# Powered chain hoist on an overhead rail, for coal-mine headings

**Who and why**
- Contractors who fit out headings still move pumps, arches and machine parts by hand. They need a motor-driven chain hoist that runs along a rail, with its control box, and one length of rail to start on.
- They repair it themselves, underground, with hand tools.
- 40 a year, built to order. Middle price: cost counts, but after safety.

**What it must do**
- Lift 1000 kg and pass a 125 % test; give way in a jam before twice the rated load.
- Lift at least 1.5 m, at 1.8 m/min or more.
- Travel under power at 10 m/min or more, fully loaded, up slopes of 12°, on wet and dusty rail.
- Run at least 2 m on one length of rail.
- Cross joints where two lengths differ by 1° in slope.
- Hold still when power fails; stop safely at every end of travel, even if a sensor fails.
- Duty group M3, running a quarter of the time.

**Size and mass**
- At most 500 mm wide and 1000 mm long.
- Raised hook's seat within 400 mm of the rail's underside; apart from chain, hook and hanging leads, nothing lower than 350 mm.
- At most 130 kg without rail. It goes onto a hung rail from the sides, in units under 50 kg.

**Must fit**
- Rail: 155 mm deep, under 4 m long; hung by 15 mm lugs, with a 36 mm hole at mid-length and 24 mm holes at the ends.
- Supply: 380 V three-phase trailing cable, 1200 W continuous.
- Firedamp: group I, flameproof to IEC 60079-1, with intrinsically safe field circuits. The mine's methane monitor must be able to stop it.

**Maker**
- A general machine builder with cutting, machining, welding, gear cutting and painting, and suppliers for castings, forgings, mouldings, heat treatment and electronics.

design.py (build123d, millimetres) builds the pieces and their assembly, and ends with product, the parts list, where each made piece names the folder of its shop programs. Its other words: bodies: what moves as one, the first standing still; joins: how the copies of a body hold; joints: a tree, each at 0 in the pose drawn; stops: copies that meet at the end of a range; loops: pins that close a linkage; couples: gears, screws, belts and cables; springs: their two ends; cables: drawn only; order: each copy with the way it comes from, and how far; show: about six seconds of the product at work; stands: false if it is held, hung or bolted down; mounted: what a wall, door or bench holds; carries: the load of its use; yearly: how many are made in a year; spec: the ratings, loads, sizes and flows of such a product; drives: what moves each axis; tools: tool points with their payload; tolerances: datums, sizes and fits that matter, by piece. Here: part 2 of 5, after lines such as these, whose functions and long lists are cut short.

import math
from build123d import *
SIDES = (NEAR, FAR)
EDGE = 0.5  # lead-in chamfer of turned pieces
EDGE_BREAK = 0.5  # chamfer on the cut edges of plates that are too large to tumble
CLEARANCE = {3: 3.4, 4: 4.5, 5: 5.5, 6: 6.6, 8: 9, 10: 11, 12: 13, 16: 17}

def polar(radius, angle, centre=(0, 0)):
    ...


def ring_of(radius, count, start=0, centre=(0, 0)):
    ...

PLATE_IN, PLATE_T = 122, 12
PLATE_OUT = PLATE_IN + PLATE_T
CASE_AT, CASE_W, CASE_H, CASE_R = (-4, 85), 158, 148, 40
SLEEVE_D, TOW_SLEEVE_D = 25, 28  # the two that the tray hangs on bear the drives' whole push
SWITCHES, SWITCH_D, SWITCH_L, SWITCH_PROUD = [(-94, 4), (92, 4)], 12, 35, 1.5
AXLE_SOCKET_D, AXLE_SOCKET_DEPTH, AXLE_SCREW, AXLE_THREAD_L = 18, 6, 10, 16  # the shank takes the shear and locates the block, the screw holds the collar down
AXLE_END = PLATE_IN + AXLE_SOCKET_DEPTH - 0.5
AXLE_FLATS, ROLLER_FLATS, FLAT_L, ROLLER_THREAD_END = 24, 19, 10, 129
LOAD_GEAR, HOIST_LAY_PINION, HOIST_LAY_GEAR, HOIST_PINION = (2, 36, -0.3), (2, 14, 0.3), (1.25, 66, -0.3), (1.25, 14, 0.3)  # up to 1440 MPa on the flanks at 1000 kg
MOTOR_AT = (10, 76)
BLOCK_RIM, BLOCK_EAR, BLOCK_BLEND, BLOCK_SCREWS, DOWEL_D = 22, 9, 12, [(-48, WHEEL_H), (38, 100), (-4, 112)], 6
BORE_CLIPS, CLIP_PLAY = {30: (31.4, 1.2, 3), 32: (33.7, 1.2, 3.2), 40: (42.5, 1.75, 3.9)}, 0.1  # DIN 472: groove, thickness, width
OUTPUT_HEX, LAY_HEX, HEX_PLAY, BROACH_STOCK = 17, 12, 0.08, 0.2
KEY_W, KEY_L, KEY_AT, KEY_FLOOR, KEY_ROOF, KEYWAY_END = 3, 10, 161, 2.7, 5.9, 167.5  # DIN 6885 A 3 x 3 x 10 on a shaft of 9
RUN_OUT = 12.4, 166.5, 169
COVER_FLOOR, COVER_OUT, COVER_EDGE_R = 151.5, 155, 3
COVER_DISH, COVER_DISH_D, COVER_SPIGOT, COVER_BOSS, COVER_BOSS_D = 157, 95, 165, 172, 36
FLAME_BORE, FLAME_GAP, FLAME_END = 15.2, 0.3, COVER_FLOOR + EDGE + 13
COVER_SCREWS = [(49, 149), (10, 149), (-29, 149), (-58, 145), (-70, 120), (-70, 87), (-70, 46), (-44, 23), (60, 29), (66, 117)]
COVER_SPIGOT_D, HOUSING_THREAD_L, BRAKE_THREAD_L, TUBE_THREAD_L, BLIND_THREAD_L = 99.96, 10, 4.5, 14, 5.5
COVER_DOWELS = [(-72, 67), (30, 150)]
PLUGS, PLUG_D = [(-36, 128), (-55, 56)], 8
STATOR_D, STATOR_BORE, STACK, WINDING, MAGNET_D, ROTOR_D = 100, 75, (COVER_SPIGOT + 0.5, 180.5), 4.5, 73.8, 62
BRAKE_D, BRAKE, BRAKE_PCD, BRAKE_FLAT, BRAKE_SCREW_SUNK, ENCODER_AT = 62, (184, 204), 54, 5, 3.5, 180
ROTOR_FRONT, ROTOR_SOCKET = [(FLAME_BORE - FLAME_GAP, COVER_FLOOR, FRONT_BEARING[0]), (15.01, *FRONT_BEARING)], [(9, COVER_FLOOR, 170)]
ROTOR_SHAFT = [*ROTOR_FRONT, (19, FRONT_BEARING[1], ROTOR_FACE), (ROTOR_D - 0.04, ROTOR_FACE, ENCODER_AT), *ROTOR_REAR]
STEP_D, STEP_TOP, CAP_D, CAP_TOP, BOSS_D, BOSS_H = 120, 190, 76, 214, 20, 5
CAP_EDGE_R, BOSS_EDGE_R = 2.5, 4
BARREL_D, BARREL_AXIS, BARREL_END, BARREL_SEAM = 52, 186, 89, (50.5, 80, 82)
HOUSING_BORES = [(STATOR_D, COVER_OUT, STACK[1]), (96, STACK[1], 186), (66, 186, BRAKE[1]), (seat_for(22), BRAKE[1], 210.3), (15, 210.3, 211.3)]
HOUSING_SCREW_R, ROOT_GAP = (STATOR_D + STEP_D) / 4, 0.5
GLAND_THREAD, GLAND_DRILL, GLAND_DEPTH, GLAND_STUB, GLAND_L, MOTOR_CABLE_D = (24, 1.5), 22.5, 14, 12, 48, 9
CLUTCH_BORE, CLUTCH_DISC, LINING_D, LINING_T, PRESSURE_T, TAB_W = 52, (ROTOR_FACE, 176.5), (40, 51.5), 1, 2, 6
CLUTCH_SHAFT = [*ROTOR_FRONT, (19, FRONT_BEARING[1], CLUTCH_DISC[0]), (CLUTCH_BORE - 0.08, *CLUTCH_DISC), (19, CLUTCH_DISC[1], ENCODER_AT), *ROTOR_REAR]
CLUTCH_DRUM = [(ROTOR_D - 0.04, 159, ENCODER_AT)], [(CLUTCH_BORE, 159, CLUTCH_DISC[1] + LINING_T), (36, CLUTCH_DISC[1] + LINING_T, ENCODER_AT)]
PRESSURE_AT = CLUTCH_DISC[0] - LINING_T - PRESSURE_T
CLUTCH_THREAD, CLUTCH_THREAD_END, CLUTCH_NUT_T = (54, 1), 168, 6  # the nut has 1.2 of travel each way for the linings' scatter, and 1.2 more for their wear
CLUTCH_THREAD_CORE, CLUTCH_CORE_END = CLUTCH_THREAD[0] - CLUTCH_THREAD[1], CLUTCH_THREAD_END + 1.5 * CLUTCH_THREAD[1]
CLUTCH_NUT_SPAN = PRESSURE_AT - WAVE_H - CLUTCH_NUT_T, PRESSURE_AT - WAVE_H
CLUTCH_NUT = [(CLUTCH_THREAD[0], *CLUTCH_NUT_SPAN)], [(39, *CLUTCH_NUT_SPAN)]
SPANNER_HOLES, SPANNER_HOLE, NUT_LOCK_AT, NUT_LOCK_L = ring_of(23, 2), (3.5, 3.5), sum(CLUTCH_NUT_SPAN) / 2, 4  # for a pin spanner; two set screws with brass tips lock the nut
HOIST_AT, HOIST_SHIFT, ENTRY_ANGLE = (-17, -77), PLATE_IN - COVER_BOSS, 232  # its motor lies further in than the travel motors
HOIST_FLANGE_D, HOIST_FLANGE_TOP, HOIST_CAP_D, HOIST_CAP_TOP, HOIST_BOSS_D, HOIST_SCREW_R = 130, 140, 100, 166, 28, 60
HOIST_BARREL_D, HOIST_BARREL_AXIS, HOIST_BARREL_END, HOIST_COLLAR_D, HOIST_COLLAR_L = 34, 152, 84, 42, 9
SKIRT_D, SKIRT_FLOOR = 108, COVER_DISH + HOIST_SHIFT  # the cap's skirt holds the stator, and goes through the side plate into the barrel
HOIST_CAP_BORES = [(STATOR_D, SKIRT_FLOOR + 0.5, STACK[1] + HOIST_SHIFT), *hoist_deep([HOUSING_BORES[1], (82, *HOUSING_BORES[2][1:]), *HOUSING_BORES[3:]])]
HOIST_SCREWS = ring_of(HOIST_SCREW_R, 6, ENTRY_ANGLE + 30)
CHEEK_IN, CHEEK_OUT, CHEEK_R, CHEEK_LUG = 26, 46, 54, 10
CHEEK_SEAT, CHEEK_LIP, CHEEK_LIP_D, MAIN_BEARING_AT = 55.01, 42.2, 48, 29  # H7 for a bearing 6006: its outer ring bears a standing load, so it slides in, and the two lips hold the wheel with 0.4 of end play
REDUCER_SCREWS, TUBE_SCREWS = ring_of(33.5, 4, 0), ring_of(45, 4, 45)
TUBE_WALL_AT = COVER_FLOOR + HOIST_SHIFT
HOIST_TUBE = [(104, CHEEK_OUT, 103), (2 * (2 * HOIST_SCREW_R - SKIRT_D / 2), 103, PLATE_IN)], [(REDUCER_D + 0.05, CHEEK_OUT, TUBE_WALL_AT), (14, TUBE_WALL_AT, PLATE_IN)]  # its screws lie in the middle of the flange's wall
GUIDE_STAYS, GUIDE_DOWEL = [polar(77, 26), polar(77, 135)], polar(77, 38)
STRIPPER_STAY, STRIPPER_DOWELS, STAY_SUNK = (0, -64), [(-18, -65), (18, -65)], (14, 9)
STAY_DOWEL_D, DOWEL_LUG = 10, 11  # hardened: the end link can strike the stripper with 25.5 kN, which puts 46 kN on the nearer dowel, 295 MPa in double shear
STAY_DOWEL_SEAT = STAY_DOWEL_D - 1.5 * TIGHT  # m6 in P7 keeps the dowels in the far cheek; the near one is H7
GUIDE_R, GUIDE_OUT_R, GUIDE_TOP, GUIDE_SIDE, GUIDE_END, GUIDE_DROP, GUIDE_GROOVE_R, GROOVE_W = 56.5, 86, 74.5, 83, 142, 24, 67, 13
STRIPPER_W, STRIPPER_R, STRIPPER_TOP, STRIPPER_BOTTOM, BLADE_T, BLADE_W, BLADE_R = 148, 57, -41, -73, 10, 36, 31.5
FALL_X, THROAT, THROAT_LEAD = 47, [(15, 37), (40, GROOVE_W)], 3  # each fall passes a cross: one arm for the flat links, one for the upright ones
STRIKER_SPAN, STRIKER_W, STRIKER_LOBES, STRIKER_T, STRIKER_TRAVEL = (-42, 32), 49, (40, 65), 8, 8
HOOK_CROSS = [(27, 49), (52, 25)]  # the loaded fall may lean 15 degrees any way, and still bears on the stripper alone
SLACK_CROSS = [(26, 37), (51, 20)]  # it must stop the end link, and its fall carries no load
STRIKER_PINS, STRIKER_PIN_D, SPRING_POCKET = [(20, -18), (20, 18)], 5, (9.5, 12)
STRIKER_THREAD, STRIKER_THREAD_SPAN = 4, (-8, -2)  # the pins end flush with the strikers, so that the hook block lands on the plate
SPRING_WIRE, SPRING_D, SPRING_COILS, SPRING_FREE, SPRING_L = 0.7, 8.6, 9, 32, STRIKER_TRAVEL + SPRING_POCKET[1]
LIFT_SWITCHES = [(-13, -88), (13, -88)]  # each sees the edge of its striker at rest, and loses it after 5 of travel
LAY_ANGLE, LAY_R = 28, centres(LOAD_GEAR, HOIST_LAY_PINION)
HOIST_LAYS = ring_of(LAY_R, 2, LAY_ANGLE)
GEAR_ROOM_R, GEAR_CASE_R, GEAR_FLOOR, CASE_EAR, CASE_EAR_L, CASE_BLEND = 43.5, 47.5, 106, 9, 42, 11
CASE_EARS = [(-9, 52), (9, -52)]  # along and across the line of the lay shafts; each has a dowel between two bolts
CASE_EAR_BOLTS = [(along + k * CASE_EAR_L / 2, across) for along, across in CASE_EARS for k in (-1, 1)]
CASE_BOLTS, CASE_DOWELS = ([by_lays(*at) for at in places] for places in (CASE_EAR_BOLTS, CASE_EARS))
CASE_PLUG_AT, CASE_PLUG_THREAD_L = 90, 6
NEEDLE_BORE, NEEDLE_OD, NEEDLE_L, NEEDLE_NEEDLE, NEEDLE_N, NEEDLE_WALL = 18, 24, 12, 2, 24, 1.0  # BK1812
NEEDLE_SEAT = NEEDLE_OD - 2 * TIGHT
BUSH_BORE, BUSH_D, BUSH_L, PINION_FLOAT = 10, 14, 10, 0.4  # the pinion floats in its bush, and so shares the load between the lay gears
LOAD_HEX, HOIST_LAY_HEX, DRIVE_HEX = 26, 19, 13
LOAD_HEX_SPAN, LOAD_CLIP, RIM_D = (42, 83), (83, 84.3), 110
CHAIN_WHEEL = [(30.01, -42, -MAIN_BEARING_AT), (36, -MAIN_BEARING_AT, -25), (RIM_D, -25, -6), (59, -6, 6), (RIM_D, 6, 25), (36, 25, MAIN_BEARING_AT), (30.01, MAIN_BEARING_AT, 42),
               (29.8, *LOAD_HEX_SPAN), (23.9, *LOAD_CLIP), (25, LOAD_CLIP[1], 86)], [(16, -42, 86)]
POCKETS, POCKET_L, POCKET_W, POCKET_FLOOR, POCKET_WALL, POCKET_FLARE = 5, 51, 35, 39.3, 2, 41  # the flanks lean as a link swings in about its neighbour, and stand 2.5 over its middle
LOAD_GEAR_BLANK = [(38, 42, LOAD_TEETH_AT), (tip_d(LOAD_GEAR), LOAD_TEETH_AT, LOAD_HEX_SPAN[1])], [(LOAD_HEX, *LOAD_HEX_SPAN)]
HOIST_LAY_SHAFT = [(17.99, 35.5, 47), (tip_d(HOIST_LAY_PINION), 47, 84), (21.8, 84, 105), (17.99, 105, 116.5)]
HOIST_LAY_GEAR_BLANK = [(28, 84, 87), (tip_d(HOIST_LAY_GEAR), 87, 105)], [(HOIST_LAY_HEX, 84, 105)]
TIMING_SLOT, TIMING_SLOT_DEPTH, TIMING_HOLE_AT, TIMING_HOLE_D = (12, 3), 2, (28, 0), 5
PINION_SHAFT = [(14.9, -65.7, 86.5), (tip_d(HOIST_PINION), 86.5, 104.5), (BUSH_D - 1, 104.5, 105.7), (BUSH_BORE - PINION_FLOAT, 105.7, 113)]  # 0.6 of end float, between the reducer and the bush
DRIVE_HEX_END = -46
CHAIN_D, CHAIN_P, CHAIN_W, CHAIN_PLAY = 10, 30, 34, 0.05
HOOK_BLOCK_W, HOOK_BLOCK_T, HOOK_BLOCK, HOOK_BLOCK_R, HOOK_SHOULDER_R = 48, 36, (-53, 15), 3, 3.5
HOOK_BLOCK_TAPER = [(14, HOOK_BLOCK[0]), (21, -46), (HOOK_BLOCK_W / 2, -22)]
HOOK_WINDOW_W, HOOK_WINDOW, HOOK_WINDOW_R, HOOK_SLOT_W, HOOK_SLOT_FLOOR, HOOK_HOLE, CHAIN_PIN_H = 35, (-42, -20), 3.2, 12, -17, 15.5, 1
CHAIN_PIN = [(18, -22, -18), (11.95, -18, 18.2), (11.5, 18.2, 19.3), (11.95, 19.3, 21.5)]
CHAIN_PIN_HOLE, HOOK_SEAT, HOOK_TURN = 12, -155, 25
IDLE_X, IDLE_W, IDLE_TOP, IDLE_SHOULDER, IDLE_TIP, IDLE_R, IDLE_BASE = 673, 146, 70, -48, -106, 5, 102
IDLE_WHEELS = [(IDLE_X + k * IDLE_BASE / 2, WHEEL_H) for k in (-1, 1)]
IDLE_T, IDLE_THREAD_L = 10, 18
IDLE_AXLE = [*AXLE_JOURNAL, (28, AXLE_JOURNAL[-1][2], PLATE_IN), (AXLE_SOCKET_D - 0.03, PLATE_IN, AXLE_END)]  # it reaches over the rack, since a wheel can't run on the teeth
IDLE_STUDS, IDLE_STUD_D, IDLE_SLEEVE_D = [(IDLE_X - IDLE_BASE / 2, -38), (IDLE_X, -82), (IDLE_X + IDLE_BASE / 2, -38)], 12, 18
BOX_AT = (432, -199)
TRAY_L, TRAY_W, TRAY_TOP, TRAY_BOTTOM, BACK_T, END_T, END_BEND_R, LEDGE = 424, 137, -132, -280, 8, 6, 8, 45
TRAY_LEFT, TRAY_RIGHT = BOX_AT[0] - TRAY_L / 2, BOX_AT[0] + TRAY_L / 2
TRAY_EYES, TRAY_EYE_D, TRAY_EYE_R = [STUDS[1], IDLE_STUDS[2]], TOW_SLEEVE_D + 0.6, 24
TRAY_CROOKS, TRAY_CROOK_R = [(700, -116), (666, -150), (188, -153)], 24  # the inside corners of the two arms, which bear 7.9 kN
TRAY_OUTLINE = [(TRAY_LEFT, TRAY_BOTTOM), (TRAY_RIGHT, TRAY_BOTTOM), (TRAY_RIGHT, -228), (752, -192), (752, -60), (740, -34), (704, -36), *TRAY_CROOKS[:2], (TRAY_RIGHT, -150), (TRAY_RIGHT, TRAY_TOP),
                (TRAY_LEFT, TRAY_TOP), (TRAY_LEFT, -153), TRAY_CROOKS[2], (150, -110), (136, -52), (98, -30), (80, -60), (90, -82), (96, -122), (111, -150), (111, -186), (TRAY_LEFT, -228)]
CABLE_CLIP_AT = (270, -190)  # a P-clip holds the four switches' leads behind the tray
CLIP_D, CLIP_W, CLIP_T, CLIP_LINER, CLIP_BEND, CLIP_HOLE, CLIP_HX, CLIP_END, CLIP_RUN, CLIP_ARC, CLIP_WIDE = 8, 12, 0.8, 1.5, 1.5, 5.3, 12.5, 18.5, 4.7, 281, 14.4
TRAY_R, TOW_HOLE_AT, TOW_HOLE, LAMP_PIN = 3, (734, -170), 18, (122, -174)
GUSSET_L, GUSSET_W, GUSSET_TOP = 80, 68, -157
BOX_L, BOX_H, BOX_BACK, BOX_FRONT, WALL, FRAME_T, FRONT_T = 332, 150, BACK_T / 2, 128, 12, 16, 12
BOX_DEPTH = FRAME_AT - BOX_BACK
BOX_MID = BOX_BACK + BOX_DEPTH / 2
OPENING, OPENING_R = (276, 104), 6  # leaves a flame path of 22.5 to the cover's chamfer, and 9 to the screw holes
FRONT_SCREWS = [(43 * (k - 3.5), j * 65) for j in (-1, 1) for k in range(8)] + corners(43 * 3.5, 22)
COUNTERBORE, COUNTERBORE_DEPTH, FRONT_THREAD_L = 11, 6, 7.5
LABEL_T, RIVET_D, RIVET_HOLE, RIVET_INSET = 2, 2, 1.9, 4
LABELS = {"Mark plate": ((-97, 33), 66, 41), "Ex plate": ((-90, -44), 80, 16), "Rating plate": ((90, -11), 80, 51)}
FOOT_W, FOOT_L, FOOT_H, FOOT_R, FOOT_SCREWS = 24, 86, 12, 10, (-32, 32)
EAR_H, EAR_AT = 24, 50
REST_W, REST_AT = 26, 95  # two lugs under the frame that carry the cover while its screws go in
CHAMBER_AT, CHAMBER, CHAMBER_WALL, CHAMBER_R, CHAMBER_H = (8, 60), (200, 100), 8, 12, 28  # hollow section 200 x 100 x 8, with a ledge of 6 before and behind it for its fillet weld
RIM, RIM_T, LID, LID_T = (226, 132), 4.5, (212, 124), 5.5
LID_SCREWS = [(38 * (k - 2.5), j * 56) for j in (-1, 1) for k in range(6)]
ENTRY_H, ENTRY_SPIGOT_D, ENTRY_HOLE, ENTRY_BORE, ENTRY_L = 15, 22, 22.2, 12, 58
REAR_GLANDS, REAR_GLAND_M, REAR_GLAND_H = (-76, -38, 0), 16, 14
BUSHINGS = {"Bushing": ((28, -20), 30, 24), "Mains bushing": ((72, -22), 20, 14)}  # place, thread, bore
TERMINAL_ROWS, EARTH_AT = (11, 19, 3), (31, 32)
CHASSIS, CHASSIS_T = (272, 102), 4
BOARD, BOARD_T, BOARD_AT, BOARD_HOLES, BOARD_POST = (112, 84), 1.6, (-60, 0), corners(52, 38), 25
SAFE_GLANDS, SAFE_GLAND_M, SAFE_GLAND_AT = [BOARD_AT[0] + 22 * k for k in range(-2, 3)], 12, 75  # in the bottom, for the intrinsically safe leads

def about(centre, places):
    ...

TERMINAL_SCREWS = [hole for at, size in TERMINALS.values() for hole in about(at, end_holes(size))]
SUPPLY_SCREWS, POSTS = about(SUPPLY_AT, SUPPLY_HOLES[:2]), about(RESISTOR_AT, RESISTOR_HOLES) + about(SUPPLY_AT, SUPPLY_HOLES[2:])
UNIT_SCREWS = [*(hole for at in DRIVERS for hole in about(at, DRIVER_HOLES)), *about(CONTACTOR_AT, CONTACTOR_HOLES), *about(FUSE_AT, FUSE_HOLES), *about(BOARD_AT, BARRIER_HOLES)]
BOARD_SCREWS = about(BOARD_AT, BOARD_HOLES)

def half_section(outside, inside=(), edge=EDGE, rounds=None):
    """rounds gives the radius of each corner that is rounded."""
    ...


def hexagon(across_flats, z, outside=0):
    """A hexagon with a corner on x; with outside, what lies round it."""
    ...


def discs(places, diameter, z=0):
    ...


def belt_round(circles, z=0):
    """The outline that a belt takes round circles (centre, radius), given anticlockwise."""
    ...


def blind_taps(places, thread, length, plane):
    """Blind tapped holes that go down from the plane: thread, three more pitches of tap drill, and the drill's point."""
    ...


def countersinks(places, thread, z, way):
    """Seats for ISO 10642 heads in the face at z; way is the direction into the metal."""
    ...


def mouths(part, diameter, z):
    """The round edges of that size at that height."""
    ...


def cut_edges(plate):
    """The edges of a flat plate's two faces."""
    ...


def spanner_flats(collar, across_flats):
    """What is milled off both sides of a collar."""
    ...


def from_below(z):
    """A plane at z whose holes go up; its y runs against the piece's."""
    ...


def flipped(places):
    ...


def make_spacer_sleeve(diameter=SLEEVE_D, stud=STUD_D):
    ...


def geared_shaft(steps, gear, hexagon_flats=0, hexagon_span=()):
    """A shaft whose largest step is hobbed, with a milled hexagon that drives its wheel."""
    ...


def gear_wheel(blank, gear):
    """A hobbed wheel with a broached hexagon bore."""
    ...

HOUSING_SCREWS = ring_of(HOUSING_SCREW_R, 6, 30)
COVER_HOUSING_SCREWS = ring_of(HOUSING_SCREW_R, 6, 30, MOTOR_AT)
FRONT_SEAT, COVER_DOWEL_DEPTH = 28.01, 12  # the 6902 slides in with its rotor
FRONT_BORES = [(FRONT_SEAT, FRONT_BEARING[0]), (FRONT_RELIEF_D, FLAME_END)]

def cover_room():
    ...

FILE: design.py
def make_near_gear_cover():
    """Shuts the gears in on liquid gasket, and is the end shield of the flameproof motor."""
    with BuildPart() as cover:
        with BuildSketch(Plane.XY.offset(PLATE_OUT)):
            with Locations(CASE_AT):
                RectangleRounded(CASE_W, CASE_H, CASE_R)
        extrude(amount=COVER_OUT - PLATE_OUT)
        fillet(cover.edges().group_by(Axis.Z)[-1], COVER_EDGE_R)
        extrude(discs([MOTOR_AT], COVER_SPIGOT_D, COVER_OUT), COVER_SPIGOT - COVER_OUT)
        extrude(discs([MOTOR_AT], COVER_DISH_D, COVER_DISH), COVER_SPIGOT - COVER_DISH, mode=Mode.SUBTRACT)
        extrude(discs([MOTOR_AT], COVER_BOSS_D, COVER_DISH), COVER_BOSS - COVER_DISH)
        for diameter, floor in FRONT_BORES:
            extrude(discs([MOTOR_AT], diameter, floor), COVER_BOSS - floor, mode=Mode.SUBTRACT)
        chamfer(mouths(cover, COVER_SPIGOT_D, COVER_SPIGOT) + mouths(cover, FRONT_SEAT, COVER_BOSS), EDGE)
        extrude(cover_room(), COVER_FLOOR - PLATE_OUT, dir=(0, 0, 1), mode=Mode.SUBTRACT)
        for places, diameter in (([MOTOR_AT], FLAME_BORE), (COVER_SCREWS, CLEARANCE[4]), (COVER_HOUSING_SCREWS, CLEARANCE[4]), (PLUGS, PLUG_D)):
            extrude(discs(places, diameter, PLATE_OUT), COVER_BOSS - PLATE_OUT, mode=Mode.SUBTRACT)
        add(countersinks(COVER_HOUSING_SCREWS, 4, COVER_FLOOR, 1), mode=Mode.SUBTRACT)
        extrude(discs(COVER_DOWELS, DOWEL_D, PLATE_OUT), COVER_DOWEL_DEPTH, mode=Mode.SUBTRACT)
    return cover.part


def make_far_gear_cover():
    with BuildPart() as cover:
        add(mirror(make_near_gear_cover(), Plane.XZ, mode=Mode.PRIVATE))
    return cover.part


MOTOR_HOUSING = [(STEP_D, COVER_OUT, STEP_TOP), (CAP_D, STEP_TOP, CAP_TOP), (BOSS_D, CAP_TOP, CAP_TOP + BOSS_H)]
HOIST_CAP = [(SKIRT_D - 0.05, HOIST_CAP_BORES[0][1], PLATE_OUT), (HOIST_FLANGE_D, PLATE_OUT, HOIST_FLANGE_TOP), (HOIST_CAP_D, HOIST_FLANGE_TOP, HOIST_CAP_TOP), (HOIST_BOSS_D, HOIST_CAP_TOP, HOIST_CAP_TOP + BOSS_H)]
CABLE_BARREL = [(BARREL_D, 26, BARREL_SEAM[1]), BARREL_SEAM, (BARREL_D, BARREL_SEAM[2], BARREL_END)]
CABLE_BOSS = [(HOIST_BARREL_D, 45, HOIST_BARREL_END - HOIST_COLLAR_L), (HOIST_COLLAR_D, HOIST_BARREL_END - HOIST_COLLAR_L, HOIST_BARREL_END)]
BRAKE_SCREWS = ring_of(BRAKE_PCD / 2, 3, 60)
CABLE_WAY_D, CABLE_WAY_END = 14, 28  # the cable's hole, and the radius that it is drilled to


def barrel_plane(height, x=0):
    return Plane((x, 0, height), x_dir=(0, 1, 0), z_dir=(1, 0, 0))


def cup_rounds(steps):
    """The outer edges of a cup's step, cap and boss are rounded."""
    return {(d / 2, top): radius for (d, _, top), radius in zip(steps[-3:], (CAP_EDGE_R, CAP_EDGE_R, BOSS_EDGE_R))}


def bored_housing(steps, bores, height, shift):
    """A turned cup with a radial hole for its cable along x."""
    with BuildPart() as housing:
        revolve(half_section(steps, bores, rounds=cup_rounds(steps)), Axis.Z)
        extrude(barrel_plane(height, CABLE_WAY_END) * discs([(0, 0)], CABLE_WAY_D), steps[0][0], mode=Mode.SUBTRACT)
        add(blind_taps(flipped(BRAKE_SCREWS), 3, BRAKE_THREAD_L, from_below(BRAKE[1] + shift)), mode=Mode.SUBTRACT)
    return housing.part


def make_motor_housing():
    with BuildPart() as housing:
        add(bored_housing(MOTOR_HOUSING, HOUSING_BORES, BARREL_AXIS, 0))
        add(blind_taps(flipped(HOUSING_SCREWS), 4, HOUSING_THREAD_L, from_below(COVER_OUT)), mode=Mode.SUBTRACT)
    return housing.part


def coped_barrel(steps, cup, height):
    """A gland's socket along z, coped to sit on the step of a cup whose axis is y."""
    (step_d, _, shoulder), (cap_d, *_), start, end = *cup[-3:-1], steps[0][1], steps[-1][2]
    with BuildPart() as barrel:
        revolve(half_section(steps, [(GLAND_DRILL, start, end)]), Axis.Z)
        extrude(discs([(0, 0)], GLAND_THREAD[0], end), -GLAND_DEPTH, mode=Mode.SUBTRACT)  # M24 x 1.5
        extrude(Plane.XZ.offset(height - shoulder) * discs([(0, 0)], step_d), step_d, mode=Mode.SUBTRACT)
        extrude(Plane.XZ * discs([(0, 0)], cap_d + 2 * ROOT_GAP), cap_d, both=True, mode=Mode.SUBTRACT)
    return barrel.part


def make_cable_barrel():
    return coped_barrel(CABLE_BARREL, MOTOR_HOUSING, BARREL_AXIS)


def make_cable_boss():
    return coped_barrel(CABLE_BOSS, HOIST_CAP, HOIST_BARREL_AXIS)


def make_rotor_shaft(steps=ROTOR_SHAFT):
    """A key drives the pinion, and the flat the brake's hub; the keyway runs out in a recess"""
    with BuildPart() as shaft:
        revolve(half_section(steps, ROTOR_SOCKET), Axis.Z)
        extrude(discs([(0, 0)], *RUN_OUT[:2]), RUN_OUT[2] - RUN_OUT[1], mode=Mode.SUBTRACT)
        with Locations((0, 0, COVER_FLOOR)):
            Box(KEY_ROOF, KEY_W, KEYWAY_END - COVER_FLOOR, align=(Align.MIN, Align.CENTER, Align.MIN), mode=Mode.SUBTRACT)
        with Locations((BRAKE_FLAT, 0, BRAKE[0])):
            Box(10, 20, BRAKE[1] - BRAKE[0], align=(Align.MIN, Align.CENTER, Align.MIN), mode=Mode.SUBTRACT)
    return shaft.part


def make_clutch_shaft():
    return make_rotor_shaft(CLUTCH_SHAFT)


NUT_LOCKS = [Plane((0, k * CLUTCH_THREAD[0] / 2, NUT_LOCK_AT), z_dir=(0, k, 0)) for k in (-1, 1)]


def make_clutch_drum():
    """Carries the hoist's magnets; its two slots drive the pressure ring, and its mouth takes the setting nut"""
    (outside, (bore, floor)), mouth = CLUTCH_DRUM, CLUTCH_DRUM[0][0][1]
    with BuildPart() as drum:
        revolve(half_section(outside, [(CLUTCH_THREAD[0], mouth, CLUTCH_THREAD_END), (CLUTCH_THREAD_CORE, CLUTCH_THREAD_END, CLUTCH_CORE_END), (CLUTCH_BORE, CLUTCH_CORE_END, bore[2]), floor]), Axis.Z)  # M54 x 1
        with Locations((0, 0, mouth)):
            Box(2 * ROTOR_D, TAB_W, CLUTCH_DISC[0] - mouth, align=(Align.CENTER, Align.CENTER, Align.MIN), mode=Mode.SUBTRACT)
        extrude(Plane.XZ * discs([(0, NUT_LOCK_AT)], 3), ROTOR_D, both=True, mode=Mode.SUBTRACT)  # M3
    return drum.part


def make_clutch_nut():
    """Presses the clutch's spring, and so sets the torque at which it slips"""
    with BuildPart() as nut:
        revolve(half_section(*CLUTCH_NUT), Axis.Z)  # M54 x 1
        diameter, depth = SPANNER_HOLE
        extrude(discs(SPANNER_HOLES, diameter, CLUTCH_NUT_SPAN[0]), depth, mode=Mode.SUBTRACT)
        with Locations(*((*at, CLUTCH_NUT_SPAN[0] + depth) for at in SPANNER_HOLES)):
            Cone(diameter / 2, 0, 0.3 * diameter, align=(Align.CENTER, Align.CENTER, Align.MIN), mode=Mode.SUBTRACT)
    return nut.part


def make_pressure_ring():
    with BuildPart() as ring:
        with BuildSketch(Plane.XY.offset(PRESSURE_AT)):
            Circle(LINING_D[1] / 2)
            RectangleRounded(ROTOR_D - 2, TAB_W - 0.4, 0.5)
            Circle(LINING_D[0] / 2, mode=Mode.SUBTRACT)
        extrude(amount=PRESSURE_T)
    return ring.part


# Hoist; its pieces are built about the chain wheel's axis
CAP_SCREWS = ring_of(HOIST_SCREW_R, 6, 30)


def make_brake_cap():
    with BuildPart() as cap:
        add(bored_housing(HOIST_CAP, HOIST_CAP_BORES, HOIST_BARREL_AXIS, HOIST_SHIFT))
        extrude(discs(CAP_SCREWS, CLEARANCE[5], PLATE_OUT), PLATE_T, mode=Mode.SUBTRACT)
    return cap.part


def make_hoist_barrel():
    """Surrounds the reducer, and is the end shield of the flameproof motor"""
    with BuildPart() as barrel:
        revolve(half_section(*HOIST_TUBE), Axis.Z)
        with BuildSketch(Plane.XY.offset(SKIRT_FLOOR)):
            Circle(SKIRT_D / 2)
            Circle(COVER_BOSS_D / 2, mode=Mode.SUBTRACT)
        extrude(amount=PLATE_IN - SKIRT_FLOOR, mode=Mode.SUBTRACT)
        for diameter, floor in FRONT_BORES:
            extrude(discs([(0, 0)], diameter, floor + HOIST_SHIFT), COVER_BOSS - floor, mode=Mode.SUBTRACT)
        chamfer(mouths(barrel, SKIRT_D, PLATE_IN) + mouths(barrel, FRONT_SEAT, PLATE_IN), EDGE)
        extrude(discs([(0, 0)], FLAME_BORE, TUBE_WALL_AT), PLATE_IN - TUBE_WALL_AT, mode=Mode.SUBTRACT)
        add(blind_taps(HOIST_SCREWS, 5, HOUSING_THREAD_L, Plane.XY.offset(PLATE_IN)), mode=Mode.SUBTRACT)
        add(blind_taps(flipped(TUBE_SCREWS), 8, TUBE_THREAD_L, from_below(CHEEK_OUT)), mode=Mode.SUBTRACT)
    return barrel.part


STAYS, STAY_DOWELS = [*GUIDE_STAYS, STRIPPER_STAY], [GUIDE_DOWEL, *STRIPPER_DOWELS]


def near_cheek_outline():
    (right, left), dowels = GUIDE_STAYS, [(at, DOWEL_LUG) for at in STRIPPER_DOWELS]
    with BuildSketch(Plane.XY.offset(CHEEK_IN)) as outline:
        add(belt_round([((0, 0), CHEEK_R), *dowels, (right, CHEEK_LUG), (GUIDE_DOWEL, CHEEK_LUG)]))
        add(belt_round([((0, 0), CHEEK_R - CHEEK_LUG), (left, CHEEK_LUG)]))
        add(belt_round([dowels[0], *((at, SWITCH_D) for at in LIFT_SWITCHES), dowels[1]]))
    return outline.sketch


def make_near_cheek():
    thickness = CHEEK_OUT - CHEEK_IN
    with BuildPart() as cheek:
        extrude(near_cheek_outline(), thickness, dir=(0, 0, 1))
        extrude(discs([(0, 0)], CHEEK_SEAT, CHEEK_IN), CHEEK_LIP - CHEEK_IN, mode=Mode.SUBTRACT)
        chamfer(mouths(cheek, CHEEK_SEAT, CHEEK_IN), EDGE)
        for places, diameter in (([(0, 0)], CHEEK_LIP_D), (STAYS, 8), (LIFT_SWITCHES, SWITCH_D), (TUBE_SCREWS, CLEARANCE[8]), (STAY_DOWELS, STAY_DOWEL_D), (REDUCER_SCREWS, CLEARANCE[5])):
            extrude(discs(places, diameter, CHEEK_IN), thickness, mode=Mode.SUBTRACT)
        add(countersinks(TUBE_SCREWS, 8, CHEEK_IN, 1) + countersinks(REDUCER_SCREWS, 5, CHEEK_IN, 1), mode=Mode.SUBTRACT)
    return cheek.part


def far_cheek_outline():
    """The far pieces are built as they lie when the hoist is turned over about x."""
    with BuildSketch(Plane.XY.offset(CHEEK_IN)) as outline:
        add(gear_case_outline(0), rotation=-LAY_ANGLE)
        add(belt_round([((0, 0), CHEEK_R - CHEEK_LUG), *((at, DOWEL_LUG) for at in flipped(STRIPPER_DOWELS[::-1]))]))
        add(belt_round([((0, 0), CHEEK_R - CHEEK_LUG), (*flipped(GUIDE_STAYS[1:]), CHEEK_LUG)]))
    return outline.sketch


def make_far_cheek():
    thickness = CHEEK_OUT - CHEEK_IN
    with BuildPart() as cheek:
        extrude(far_cheek_outline(), thickness, dir=(0, 0, 1))
        extrude(discs([(0, 0)], CHEEK_SEAT, CHEEK_IN), CHEEK_LIP - CHEEK_IN, mode=Mode.SUBTRACT)
        extrude(discs(flipped(HOIST_LAYS), NEEDLE_SEAT, CHEEK_IN), thickness, mode=Mode.SUBTRACT)
        chamfer(mouths(cheek, CHEEK_SEAT, CHEEK_IN) + mouths(cheek, NEEDLE_SEAT, CHEEK_OUT), EDGE)
        for places, diameter in (([(0, 0)], CHEEK_LIP_D), (CASE_BOLTS, 8), (STAYS, CLEARANCE[8]), (STAY_DOWELS, STAY_DOWEL_SEAT), (CASE_DOWELS, DOWEL_D)):
            extrude(discs(flipped(places), diameter, CHEEK_IN), thickness, mode=Mode.SUBTRACT)
        extrude(discs(flipped(STAYS), STAY_SUNK[0], CHEEK_OUT), -STAY_SUNK[1], mode=Mode.SUBTRACT)
    return cheek.part


def round_the_wheel(radius, z=0):
    """What lies inside that radius over the wheel, and inside that width down the slack fall."""
    with BuildSketch(Plane.XY.offset(z)) as room:
        Circle(radius)
        Rectangle(radius, GUIDE_OUT_R, align=(Align.MIN, Align.MAX))
    return room.sketch


def guide_outline():
    far = 3 * GUIDE_OUT_R
    with BuildSketch(Plane.XY.offset(-CHEEK_IN)) as outline:
        add(round_the_wheel(GUIDE_OUT_R))
        add(round_the_wheel(GUIDE_R), mode=Mode.SUBTRACT)
        Polygon((0, 0), (0, -GUIDE_DROP), (far, -GUIDE_DROP), (0, far), polar(far, GUIDE_END), align=None, mode=Mode.INTERSECT)
        Rectangle(2 * GUIDE_SIDE, 2 * GUIDE_TOP, mode=Mode.INTERSECT)
        ends = [(GUIDE_R, -GUIDE_DROP), (GUIDE_SIDE, -GUIDE_DROP), polar(GUIDE_R, GUIDE_END), polar(GUIDE_OUT_R, GUIDE_END)]
        fillet([outline.vertices().sort_by_distance((*at, 0))[0] for at in ends], 4)
    return outline.sketch


def make_chain_guide():
    """Keeps the flat links in their pockets and the upright ones in its groove"""
    with BuildPart() as guide:
        extrude(guide_outline(), 2 * CHEEK_IN, dir=(0, 0, 1))
        extrude(round_the_wheel(GUIDE_GROOVE_R, -GROOVE_W / 2), GROOVE_W, dir=(0, 0, 1), mode=Mode.SUBTRACT)
        extrude(discs(GUIDE_STAYS, CLEARANCE[8], -CHEEK_IN), 2 * CHEEK_IN, mode=Mode.SUBTRACT)
        extrude(discs([GUIDE_DOWEL], STAY_DOWEL_D + 0.2, -CHEEK_IN), 2 * CHEEK_IN, mode=Mode.SUBTRACT)
    return guide.part


def fall_plane(side, height):
    """A level plane about one of the two falls, with x pointing away from the wheel's axis."""
    return Plane((side * FALL_X, height, 0), x_dir=(side, 0, 0), z_dir=(0, 1, 0))


def throat_arm(size):
    with BuildSketch() as arm:
        if size[1] > GROOVE_W:
            RectangleRounded(*size, GROOVE_W / 2)
        else:
            SlotOverall(*size)
    return arm.sketch


def stripper_body():
    with BuildSketch(Plane.XY.offset(-CHEEK_IN)) as outline:
        with Locations((0, (STRIPPER_TOP + STRIPPER_BOTTOM) / 2)):
            RectangleRounded(STRIPPER_W, STRIPPER_TOP - STRIPPER_BOTTOM, 2)
        Circle(STRIPPER_R, mode=Mode.SUBTRACT)
    return outline.sketch


def stripper_outline():
    with BuildSketch(Plane.XY.offset(-BLADE_T / 2)) as outline:
        Rectangle(BLADE_W, -STRIPPER_STAY[1], align=(Align.CENTER, Align.MAX))
        Circle(BLADE_R, mode=Mode.SUBTRACT)
        fillet(outline.vertices().group_by(Axis.Y)[-1], 2)
        add(stripper_body())
        fillet([v for v in outline.vertices() if abs(abs(v.X) - BLADE_W / 2) < 0.01 and abs(math.hypot(v.X, v.Y) - STRIPPER_R) < 0.01], 6.5)
    return outline.sketch


def make_stripper():
    """Its two crosses set the links square before the wheel, and stop hook block and end link; its blade lifts the links out of the wheel"""
    height = STRIPPER_TOP - STRIPPER_BOTTOM
    with BuildPart() as stripper:
        extrude(stripper_body(), 2 * CHEEK_IN, dir=(0, 0, 1))
        extrude(stripper_outline(), BLADE_T, dir=(0, 0, 1))
        extrude(discs([STRIPPER_STAY], CLEARANCE[8], -CHEEK_IN), 2 * CHEEK_IN, mode=Mode.SUBTRACT)
        extrude(discs(STRIPPER_DOWELS, STAY_DOWEL_D + 0.2, -CHEEK_IN), 2 * CHEEK_IN, mode=Mode.SUBTRACT)
        for side in SIDES:
            underside = fall_plane(side, STRIPPER_BOTTOM)
            for size in THROAT:
                extrude(underside * throat_arm(size), height, dir=(0, 1, 0), mode=Mode.SUBTRACT)
                loft([underside * offset(throat_arm(size), THROAT_LEAD, mode=Mode.PRIVATE), underside.offset(THROAT_LEAD) * throat_arm(size)], ruled=True, mode=Mode.SUBTRACT)
            extrude(underside * discs(STRIKER_PINS, STRIKER_PIN_D + 0.2), height, mode=Mode.SUBTRACT)
            extrude(underside * discs(STRIKER_PINS, SPRING_POCKET[0]), SPRING_POCKET[1], mode=Mode.SUBTRACT)
    return stripper.part


def make_hook_striker(cross=HOOK_CROSS):
    """Lies round the load fall under the stripper; the hook block lifts it off its switch"""
    with BuildPart() as striker:
        with BuildSketch():
            with Locations((sum(STRIKER_SPAN) / 2, 0)):
                RectangleRounded(STRIKER_SPAN[1] - STRIKER_SPAN[0], STRIKER_W, 2)
            SlotOverall(*STRIKER_LOBES[::-1], rotation=90)
            for size in cross:
                RectangleRounded(*size, CHAIN_D / 2, mode=Mode.SUBTRACT)
        extrude(amount=STRIKER_T)
        extrude(discs(STRIKER_PINS, STRIKER_THREAD), STRIKER_T, mode=Mode.SUBTRACT)  # M4
    return striker.part


def make_slack_striker():
    """The same round the slack fall, where the end link lifts it"""
    return make_hook_striker(SLACK_CROSS)


def make_striker_spring():
    with BuildPart() as spring:
        Cylinder(SPRING_D / 2, SPRING_L, align=(Align.CENTER, Align.CENTER, Align.MIN))
        Hole(SPRING_D / 2 - SPRING_WIRE)
    return spring.part


def make_chain_wheel():
    """Five pockets for the flat links of a 10 x 30 chain, a groove for the upright ones"""
    hex_from, hex_to = LOAD_HEX_SPAN
    with BuildPart() as pocket:
        with BuildSketch(Plane.YZ.offset(POCKET_FLOOR)):
            SlotOverall(POCKET_L, POCKET_W)
        extrude(amount=POCKET_WALL)
        extrude(pocket.faces().sort_by(Axis.X)[-1], RIM_D / 2 - POCKET_FLOOR, taper=-POCKET_FLARE)
    with BuildPart() as wheel:
        revolve(half_section(*CHAIN_WHEEL), Axis.Z)
        with PolarLocations(0, POCKETS):
            add(pocket.part, mode=Mode.SUBTRACT)
        extrude(hexagon(LOAD_HEX - HEX_PLAY, hex_from, outside=LOAD_HEX), hex_to - hex_from, dir=(0, 0, 1), mode=Mode.SUBTRACT)
    return wheel.part


def make_load_gear():
    return gear_wheel(LOAD_GEAR_BLANK, LOAD_GEAR)


def make_hoist_lay_shaft():
    with BuildPart() as shaft:
        add(geared_shaft(HOIST_LAY_SHAFT, HOIST_LAY_PINION, HOIST_LAY_HEX, HOIST_LAY_SHAFT[2][1:]))
        with BuildSketch(Plane.XY.offset(HOIST_LAY_SHAFT[-1][2])):
            SlotOverall(*TIMING_SLOT)
        extrude(amount=-TIMING_SLOT_DEPTH, mode=Mode.SUBTRACT)
    return shaft.part


def make_hoist_lay_gear():
    _, start, end = HOIST_LAY_GEAR_BLANK[0][-1]
    with BuildPart() as gear:
        add(gear_wheel(HOIST_LAY_GEAR_BLANK, HOIST_LAY_GEAR))
        extrude(discs([TIMING_HOLE_AT], TIMING_HOLE_D, start), end - start, mode=Mode.SUBTRACT)
    return gear.part


def make_pinion_shaft():
    return geared_shaft(PINION_SHAFT, HOIST_PINION, DRIVE_HEX, (PINION_SHAFT[0][1], DRIVE_HEX_END))

def gear_case_outline(z=CHEEK_OUT):
    """The case is built with its two lay shafts on x."""
    with BuildSketch(Plane.XY.offset(z)) as outline:
        SlotCenterToCenter(2 * LAY_R, 2 * GEAR_CASE_R)
        with Locations(*flipped(CASE_EARS)):
            SlotCenterToCenter(CASE_EAR_L, 2 * CASE_EAR)
        fillet([v for v in outline.vertices() if abs(abs(v.Y) - GEAR_CASE_R) < 0.01 and abs(v.X) < LAY_R - 1], CASE_BLEND)
    return outline.sketch


def gear_case_room():
    with BuildSketch(Plane.XY.offset(CHEEK_OUT)) as room:
        SlotCenterToCenter(2 * LAY_R, 2 * GEAR_ROOM_R)
    return room.sketch


CASE_LAYS, CASE_FLANK = ring_of(LAY_R, 2), CASE_EAR - CASE_EARS[1][1]
CASE_PLUG = Plane((CASE_EARS[1][0], CASE_FLANK, CASE_PLUG_AT), z_dir=(0, 1, 0))


def make_hoist_gear_case():
    depth = PLATE_IN - CHEEK_OUT
    with BuildPart() as case:
        extrude(gear_case_outline(), depth, dir=(0, 0, 1))
        extrude(gear_case_room(), GEAR_FLOOR - CHEEK_OUT, dir=(0, 0, 1), mode=Mode.SUBTRACT)
        extrude(discs(CASE_LAYS, NEEDLE_SEAT, GEAR_FLOOR), NEEDLE_L, mode=Mode.SUBTRACT)
        extrude(discs([(0, 0)], BUSH_D, GEAR_FLOOR), BUSH_L + 0.5, mode=Mode.SUBTRACT)  # H7, for a bush that is r7
        chamfer(mouths(case, NEEDLE_SEAT, GEAR_FLOOR) + mouths(case, BUSH_D, GEAR_FLOOR), EDGE)
        extrude(discs(flipped(CASE_EAR_BOLTS), CLEARANCE[8], CHEEK_OUT), depth, mode=Mode.SUBTRACT)
        extrude(discs(flipped(CASE_EARS), DOWEL_D, CHEEK_OUT), COVER_DOWEL_DEPTH, mode=Mode.SUBTRACT)
        extrude(discs(flipped(CASE_EARS), DOWEL_D, PLATE_IN), -COVER_DOWEL_DEPTH, mode=Mode.SUBTRACT)
        extrude(CASE_PLUG * discs([(0, 0)], PLUG_D), -CASE_PLUG_THREAD_L, mode=Mode.SUBTRACT)  # M8 x 1
        extrude(CASE_PLUG * discs([(0, 0)], PLUG_D - 1), -CASE_FLANK, mode=Mode.SUBTRACT)
    return case.part


# Hook block
def hook_block_outline():
    flank = [*HOOK_BLOCK_TAPER, (HOOK_BLOCK_W / 2, HOOK_BLOCK[1])]
    with BuildSketch(Plane.XZ.offset(-HOOK_BLOCK_T / 2)) as outline:
        Polygon(*flank, *[(-x, z) for x, z in flank[::-1]], align=None)
        *lower, shoulders = outline.vertices().group_by(Axis.Y)
        fillet([vertex for level in lower for vertex in level], 2 * HOOK_BLOCK_R)
        fillet(shoulders, HOOK_SHOULDER_R)  # these lift the striker
    return outline.sketch


def make_hook_block():
    with BuildPart() as block:
        extrude(hook_block_outline(), HOOK_BLOCK_T)
        fillet([edge for face in block.faces().filter_by(Axis.Y) for edge in face.edges()], HOOK_BLOCK_R)
        with BuildSketch(Plane.XZ):
            with Locations((0, sum(HOOK_WINDOW) / 2)):
                RectangleRounded(HOOK_WINDOW_W, HOOK_WINDOW[1] - HOOK_WINDOW[0], HOOK_WINDOW_R)  # room for the hook's nut and thrust bearing
            with Locations((0, CHAIN_PIN_H)):
                Circle(CHAIN_PIN_HOLE / 2)
        extrude(amount=HOOK_BLOCK_T, both=True, mode=Mode.SUBTRACT)
        with Locations((0, 0, HOOK_SLOT_FLOOR)):
            Box(2 * HOOK_BLOCK_W, HOOK_SLOT_W, CHAIN_W, align=(Align.CENTER, Align.CENTER, Align.MIN), mode=Mode.SUBTRACT)
        extrude(discs([(0, 0)], HOOK_HOLE, HOOK_BLOCK[0]), HOOK_WINDOW[0] - HOOK_BLOCK[0], mode=Mode.SUBTRACT)
    return block.part


def make_chain_pin():
    with BuildPart() as pin:
        revolve(half_section(CHAIN_PIN), Axis.Z)
    return pin.part


# Idle trolley
def make_idle_plate():
    half = IDLE_W / 2
    with BuildPart() as plate:
        with BuildSketch(Plane.XY.offset(PLATE_IN)) as outline:
            with Locations((IDLE_X, 0)):
                Polygon((0, IDLE_TIP), (half, IDLE_SHOULDER), (half, IDLE_TOP), (-half, IDLE_TOP), (-half, IDLE_SHOULDER), align=None)
            fillet(outline.vertices(), IDLE_R)
        extrude(amount=IDLE_T)
        extrude(discs(IDLE_STUDS, CLEARANCE[IDLE_STUD_D], PLATE_IN), IDLE_T, mode=Mode.SUBTRACT)
        extrude(discs(IDLE_WHEELS, CLEARANCE[AXLE_SCREW], PLATE_IN), IDLE_T, mode=Mode.SUBTRACT)
        extrude(discs(IDLE_WHEELS, AXLE_SOCKET_D, PLATE_IN), AXLE_SOCKET_DEPTH, mode=Mode.SUBTRACT)
    return plate.part


def make_idle_axle():
    with BuildPart() as axle:
        revolve(half_section(IDLE_AXLE), Axis.Z)
        add(spanner_flats(IDLE_AXLE[-2], AXLE_FLATS), mode=Mode.SUBTRACT)
        add(blind_taps([(0, 0)], AXLE_SCREW, IDLE_THREAD_L, Plane.XY.offset(AXLE_END)), mode=Mode.SUBTRACT)
    return axle.part


def make_idle_sleeve():
    return make_spacer_sleeve(IDLE_SLEEVE_D, IDLE_STUD_D)


def make_rear_tow_sleeve():
    return make_spacer_sleeve(TOW_SLEEVE_D, IDLE_STUD_D)


# Tray
EAR_X = BOX_L / 2 + FOOT_W / 2
EAR_SCREWS = [(BOX_AT[0] + k * EAR_X, BOX_AT[1] + EAR_AT) for k in (-1, 1)]
CABLE_CLIP_SCREW = CABLE_CLIP_AT[0], CABLE_CLIP_AT[1] + CLIP_HX


def make_tray_back():
    with BuildPart() as back:
        with BuildSketch() as outline:
            Polygon(*TRAY_OUTLINE, align=None)
            fillet([v for v in outline.vertices() if not TRAY_LEFT - 1 < v.X < TRAY_RIGHT + 1 and (round(v.X), round(v.Y)) not in TRAY_CROOKS], TRAY_R)
            fillet([v for v in outline.vertices() if (round(v.X), round(v.Y)) in TRAY_CROOKS], TRAY_CROOK_R)
            with Locations(*TRAY_EYES):
                Circle(TRAY_EYE_R)
        extrude(amount=BACK_T)
        chamfer(cut_edges(back), EDGE_BREAK)
        for places, diameter in ((TRAY_EYES, TRAY_EYE_D), ([TOW_HOLE_AT], TOW_HOLE), (EAR_SCREWS, 8), ([LAMP_PIN], 6), ([CABLE_CLIP_SCREW], 5)):
            extrude(discs(places, diameter), BACK_T, mode=Mode.SUBTRACT)
    return back.part


LEDGE_HOLES = [(TRAY_L / 2 - EAR_X, y) for y in FOOT_SCREWS]


def make_tray_end():
    """One bend makes the ledge that the box stands on."""
    with BuildPart() as end:
        with BuildSketch(Plane.XZ) as section:
            Polygon((0, 0), (LEDGE, 0), (LEDGE, END_T), (END_T, END_T), (END_T, TRAY_TOP - TRAY_BOTTOM), (0, TRAY_TOP - TRAY_BOTTOM), align=None)
            fillet(section.vertices().sort_by_distance((0, 0, 0))[0], END_BEND_R + END_T)
            fillet(section.vertices().sort_by_distance((END_T, END_T, 0))[0], END_BEND_R)
        extrude(amount=TRAY_W / 2, both=True)
        extrude(discs(LEDGE_HOLES, CLEARANCE[8]), END_T, mode=Mode.SUBTRACT)
    return end.part


def make_gusset():
    with BuildPart() as gusset:
        with BuildSketch():
            Polygon((0, 0), (GUSSET_L, 0), (GUSSET_L, 4), (4, GUSSET_W), (0, GUSSET_W), align=None)
        extrude(amount=END_T)
    return gusset.part


# Control box
def make_box_back():
    with BuildPart() as back:
        Box(BOX_L - 2 * WALL, BOX_H - 2 * WALL, WALL, align=(Align.CENTER, Align.CENTER, Align.MIN))
        add(blind_taps(SUPPLY_SCREWS + POSTS, 4, BLIND_THREAD_L, Plane.XY.offset(WALL)), mode=Mode.SUBTRACT)
    return back.part


def on_top(places):
    """From places in the chamber to the top plate's own x and y."""
    return about((CHAMBER_AT[0], BOX_MID - CHAMBER_AT[1]), places)


def make_box_top():
    with BuildPart() as top:
        Box(BOX_L, BOX_DEPTH, WALL, align=(Align.CENTER, Align.CENTER, Align.MIN))
        for at, thread_d, _ in BUSHINGS.values():
            extrude(discs(on_top([at]), thread_d), WALL, mode=Mode.SUBTRACT)  # M30 and M20 x 1.5
        add(blind_taps(on_top(TERMINAL_SCREWS), 3, BLIND_THREAD_L, Plane.XY.offset(WALL)), mode=Mode.SUBTRACT)
        add(blind_taps(on_top([EARTH_AT]), 4, BLIND_THREAD_L, Plane.XY.offset(WALL)), mode=Mode.SUBTRACT)
    return top.part


SAFE_GLAND_HOLES = [(x, BOX_MID - SAFE_GLAND_AT) for x in SAFE_GLANDS]


def make_box_bottom():
    with BuildPart() as bottom:
        Box(BOX_L, BOX_DEPTH, WALL, align=(Align.CENTER, Align.CENTER, Align.MIN))
        extrude(discs(SAFE_GLAND_HOLES, SAFE_GLAND_M), WALL, mode=Mode.SUBTRACT)  # M12 x 1.5
    return bottom.part


def make_box_side():
    with BuildPart() as side:
        Box(BOX_DEPTH, BOX_H - 2 * WALL, WALL, align=(Align.CENTER, Align.CENTER, Align.MIN))
    return side.part


def make_box_frame():
    with BuildPart() as frame:
        with BuildSketch():
            Rectangle(BOX_L, BOX_H)
            RectangleRounded(*OPENING, OPENING_R, mode=Mode.SUBTRACT)
        extrude(amount=FRAME_T)
        add(blind_taps(FRONT_SCREWS, 6, FRONT_THREAD_L, Plane.XY.offset(FRAME_T)), mode=Mode.SUBTRACT)  # blind, so that no hole passes the flame path
    return frame.part


def rivet_places(name, centre=(0, 0)):
    return [(centre[0] + k * (LABELS[name][1] / 2 - RIVET_INSET), centre[1]) for k in (-1, 1)]


RIVETS, RIVET_DEPTH = [at for name, (centre, *_) in LABELS.items() for at in rivet_places(name, centre)], 6


def make_front_cover():
    with BuildPart() as cover:
        Box(BOX_L, BOX_H, FRONT_T, align=(Align.CENTER, Align.CENTER, Align.MIN))
        chamfer(cut_edges(cover), EDGE_BREAK)
        with Locations(Plane.XY.offset(FRONT_T)):
            with Locations(*FRONT_SCREWS):
                CounterBoreHole(CLEARANCE[6] / 2, COUNTERBORE / 2, COUNTERBORE_DEPTH)
            with Locations(*RIVETS):
                Hole(RIVET_HOLE / 2, RIVET_DEPTH)
        chamfer(mouths(cover, COUNTERBORE, FRONT_T), EDGE_BREAK)
    return cover.part


def label_plate(name):
    with BuildPart() as plate:
        Box(*LABELS[name][1:], LABEL_T, align=(Align.CENTER, Align.CENTER, Align.MIN))
        extrude(discs(rivet_places(name), RIVET_D + 0.4), LABEL_T, mode=Mode.SUBTRACT)
    return plate.part


def make_mark_plate():
    return label_plate("Mark plate")


def make_ex_plate():
    return label_plate("Ex plate")


def make_rating_plate():
    return label_plate("Rating plate")


def make_box_foot():
    with BuildPart() as foot:
        Box(FOOT_W, FOOT_L, FOOT_H, align=(Align.CENTER, Align.CENTER, Align.MIN))
        fillet(foot.edges().filter_by(Axis.Z).group_by(Axis.X)[-1], FOOT_R)
        extrude(discs([(0, y) for y in FOOT_SCREWS], 8), FOOT_H, mode=Mode.SUBTRACT)  # M8
    return foot.part


def make_box_ear():
    with BuildPart() as ear:
        Box(FOOT_W, EAR_H, BACK_T, align=(Align.CENTER, Align.CENTER, Align.MIN))
        Hole(CLEARANCE[8] / 2)
    return ear.part


def make_cover_rest():
    with BuildPart() as rest:
        Box(REST_W, 2 * FRONT_T, END_T)
    return rest.part


REAR_GLAND_PLANES = [Plane((x, CHAMBER[1] / 2, REAR_GLAND_H), x_dir=(1, 0, 0), z_dir=(0, 1, 0)) for x in REAR_GLANDS]


def make_terminal_chamber():
    """The two entries are welded in all round; the three glands engage five full threads."""
    with BuildPart() as chamber:
        with BuildSketch():
            RectangleRounded(*CHAMBER, CHAMBER_R)
            offset(amount=-CHAMBER_WALL, mode=Mode.SUBTRACT)
        extrude(amount=CHAMBER_H)
        extrude(Plane.YZ * discs([(0, ENTRY_H)], ENTRY_HOLE), CHAMBER[0], both=True, mode=Mode.SUBTRACT)
        for plane in REAR_GLAND_PLANES:
            extrude(plane * discs([(0, 0)], REAR_GLAND_M), -CHAMBER_WALL, mode=Mode.SUBTRACT)  # M16 x 1.5
    return chamber.part


def make_chamber_rim():
    with BuildPart() as rim:
        with BuildSketch():
            RectangleRounded(*RIM, 2)
            RectangleRounded(CHAMBER[0] - 2 * CHAMBER_WALL, CHAMBER[1] - 2 * CHAMBER_WALL, CHAMBER_R - CHAMBER_WALL, mode=Mode.SUBTRACT)
        extrude(amount=RIM_T)
        extrude(discs(LID_SCREWS, CLEARANCE[5]), RIM_T, mode=Mode.SUBTRACT)
    return rim.part


def make_chamber_lid():
    with BuildPart() as lid:
        with BuildSketch():
            RectangleRounded(*LID, 2)
        extrude(amount=LID_T)
        extrude(discs(LID_SCREWS, 5), LID_T, mode=Mode.SUBTRACT)  # M5
    return lid.part


CHASSIS_TAPS = UNIT_SCREWS + BOARD_SCREWS


def make_chassis():
    with BuildPart() as chassis:
        with BuildSketch():
            RectangleRounded(*CHASSIS, OPENING_R)
        extrude(amount=CHASSIS_T)
        extrude(discs(POSTS, CLEARANCE[4]), CHASSIS_T, mode=Mode.SUBTRACT)
        extrude(discs(CHASSIS_TAPS, 3), CHASSIS_T, mode=Mode.SUBTRACT)  # M3
    return chassis.part


def make_control_board():
    with BuildPart() as board:
        Box(*BOARD, BOARD_T, align=(Align.CENTER, Align.CENTER, Align.MIN))
        extrude(discs(BOARD_HOLES, 3.2), BOARD_T, mode=Mode.SUBTRACT)
    return board.part


# Bought parts
CAP_HEADS, BUTTON_HEADS, HEX_HEADS = {3: 5.5, 4: 7, 6: 10, 8: 13}, {4: (7.6, 2.2, 2.5), 5: (9.5, 2.75, 3), 10: (17.5, 5.5, 6)}, {5: (8, 3.5), 8: (13, 5.3), 10: (16, 6.4)}
KEYS = {3: 2.5, 4: 3, 6: 5, 8: 6}
NUTS, WASHERS = {12: (18, 10.8), 14: (22, 11), 16: (24, 14.8)}, {8: (8.7, 13.5, 2.5), 12: (13, 25.4, 3.4), 16: (17, 30.7, 3.4)}  # wedge-lock pairs, DIN 25201
CIRCLIPS = {10: (9.6, 1, 3.3, 1.8), 12: (11.5, 1, 3.3, 1.8), 14: (13.4, 1, 3.5, 2.1), 16: (15.2, 1, 3.7, 2.2), 17: (16.2, 1, 3.8, 2.3), 25: (23.9, 1.2, 4.4, 3)}  # DIN 471
BEARINGS = {"3203": (17, 40, 17.5), "4202": (15, 35, 14), "6006": (30, 55, 13), "6200": (10, 30, 9), "6201": (12, 32, 10), "6204": (20, 47, 14), "6900": (10, 22, 6), "6902": (15, 28, 7)}
THRUST_BORE, THRUST_OD, THRUST_H, THRUST_HB, THRUST_R, THRUST_BALL, THRUST_N = 15, 28, 9, 16, 0.3, 4.762, 12  # 51102
SWITCH_NUT, NUT_LOCK_TIP = (17, 4), 0.7
HOOK_NUT_H, HOOK_THREAD_L, HOOK_PIN_D, HOOK_PIN_L, HOOK_PIN_H = NUTS[14][1], 12.5, 3, 20, 7
HOOK_BEARING_AT = HOOK_WINDOW[0] - HOOK_SEAT
HOOK_NUT_AT = HOOK_BEARING_AT + THRUST_H
LAMP_STAND_OFF, LAMP_GLAND = 9, (36, 48)
STRIKER_PIN_L = STRIPPER_TOP - STRIPPER_BOTTOM + STRIKER_TRAVEL


def plain(outside, inside=(), edge=0):
    with BuildPart() as part:
        revolve(half_section(outside, inside, edge), Axis.Z)
    return part.part


def make_cap_screw(thread, length):
    with BuildPart() as screw:
        revolve(half_section([(thread, -length, 0), (CAP_HEADS[thread], 0, thread)], edge=0), Axis.Z)
        extrude(hexagon(KEYS[thread], thread), -0.55 * thread, mode=Mode.SUBTRACT)
    return screw.part


def make_button_screw(thread, length):
    head, high, key = BUTTON_HEADS[thread]
    with BuildPart() as screw:
        with BuildSketch(Plane.XZ):
            with BuildLine():
                Polyline((0.2 * head, high), (0, high), (0, -length), (thread / 2, -length), (thread / 2, 0), (head / 2, 0), (head / 2, 0.15 * high))
                RadiusArc((head / 2, 0.15 * high), (0.2 * head, high), -0.6 * head)
            make_face()
        revolve(axis=Axis.Z)
        extrude(hexagon(key, high), -0.6 * high, mode=Mode.SUBTRACT)
    return screw.part


def make_countersunk_screw(thread, length):
    with BuildPart() as screw:
        with BuildSketch(Plane.XZ):
            Polygon((0, 0), (0, -length), (thread / 2, -length), (thread / 2, -0.62 * thread), (1.12 * thread, 0), align=None)
        revolve(axis=Axis.Z)
        extrude(hexagon(0.62 * thread, 0), -0.45 * thread, mode=Mode.SUBTRACT)
    return screw.part


def make_hex_screw(thread, length):
    with BuildPart() as screw:
        extrude(hexagon(HEX_HEADS[thread][0], 0), HEX_HEADS[thread][1])
        extrude(discs([(0, 0)], thread), -length)
    return screw.part


def make_nut(thread, size=None):
    flats, high = size or NUTS[thread]
    with BuildPart() as nut:
        extrude(hexagon(flats, 0), high)
        revolve(half_section([(1.16 * flats, 0, high)], [(thread, 0, high)], 0.06 * flats), Axis.Z, mode=Mode.INTERSECT)
    return nut.part


def make_washer(thread):
    bore, outside, thickness = WASHERS[thread]
    return plain([(outside, 0, thickness)], [(bore, 0, thickness)])


def make_circlip(shaft):
    groove, thickness, lug, back = CIRCLIPS[shaft]
    inner, gap = groove / 2, 0.18 * shaft
    with BuildPart() as ring:
        with BuildSketch():
            with Locations((0, 0.2 * back)):
                Circle(inner + 0.8 * back)
            with Locations((0, -0.6 * inner)):
                Rectangle(gap + 2 * lug, inner + lug, align=(Align.CENTER, Align.MAX))
            Circle(inner + lug, mode=Mode.INTERSECT)
            Circle(inner, mode=Mode.SUBTRACT)
            Rectangle(gap, groove + 2 * lug, align=(Align.CENTER, Align.MAX), mode=Mode.SUBTRACT)
        extrude(amount=thickness)
    return ring.part


def make_bore_clip(bore):
    groove, thickness, width = BORE_CLIPS[bore]
    with BuildPart() as ring:
        with BuildSketch():
            Circle(groove / 2)
            Circle(groove / 2 - width, mode=Mode.SUBTRACT)
            Rectangle(bore / 4, bore, align=(Align.CENTER, Align.MAX), mode=Mode.SUBTRACT)
        extrude(amount=thickness)
    return ring.part


def make_bearing_rings(name):
    bore, outside, width = BEARINGS[name]
    middle = bore + 0.32 * (outside - bore)
    return plain([(middle, 0, width)], [(bore, 0, width)]), plain([(outside, 0, width)], [(middle + 0.4, 0, width)])


def make_needle_cup():
    with BuildPart() as cup:
        Cylinder(NEEDLE_OD / 2, NEEDLE_L)
        fillet(cup.edges().filter_by(GeomType.CIRCLE), 0.8 * NEEDLE_WALL)  # drawn and rolled over
        Cylinder(NEEDLE_OD / 2 - NEEDLE_WALL, NEEDLE_L - 2 * NEEDLE_WALL, mode=Mode.SUBTRACT)
        Cylinder(NEEDLE_BORE / 2 + 0.2 * NEEDLE_NEEDLE, NEEDLE_L / 2, align=(Align.CENTER, Align.CENTER, Align.MIN), mode=Mode.SUBTRACT)  # open at the top alone
    return Pos(0, 0, NEEDLE_L / 2) * cup.part


def make_needle_needles():
    middle, room = (NEEDLE_BORE + NEEDLE_NEEDLE) / 2, NEEDLE_L - 2 * NEEDLE_WALL
    with BuildPart() as needles:
        Cylinder(middle + 0.25 * NEEDLE_NEEDLE, room - 0.2)  # the cage
        Cylinder(middle - 0.2 * NEEDLE_NEEDLE, room, mode=Mode.SUBTRACT)
        with PolarLocations(middle, NEEDLE_N):
            Cylinder(NEEDLE_NEEDLE / 2 - 0.01, room - 0.4 * NEEDLE_NEEDLE - 0.6)
    return Pos(0, 0, NEEDLE_L / 2) * needles.part


def thrust_helper(bore, outside):
    with BuildPart() as washer:
        Cylinder(outside / 2, (THRUST_H - 0.55 * THRUST_BALL) / 2, align=(Align.CENTER, Align.CENTER, Align.MIN))
        Cylinder(bore / 2, THRUST_H, mode=Mode.SUBTRACT)
        fillet(washer.edges().filter_by(GeomType.CIRCLE).group_by(Axis.Z)[0], THRUST_R)
        with Locations((0, 0, THRUST_H / 2 + 0.02 * THRUST_BALL - 0.02)):
            Torus((THRUST_BORE + THRUST_OD) / 4, 0.52 * THRUST_BALL, mode=Mode.SUBTRACT)  # the groove that the balls run in
    return washer.part


def make_thrust_housing_washer():
    return thrust_helper(THRUST_HB, THRUST_OD)


def make_thrust_balls():
    with BuildPart() as balls:
        Cylinder((THRUST_BORE + THRUST_OD) / 4 + 0.58 * THRUST_BALL, 0.35 * THRUST_BALL)  # the cage
        Cylinder((THRUST_BORE + THRUST_OD) / 4 - 0.58 * THRUST_BALL, THRUST_H, mode=Mode.SUBTRACT)
        with PolarLocations((THRUST_BORE + THRUST_OD) / 4, THRUST_N):
            Sphere(THRUST_BALL / 2)
    return Pos(0, 0, THRUST_H / 2) * balls.part
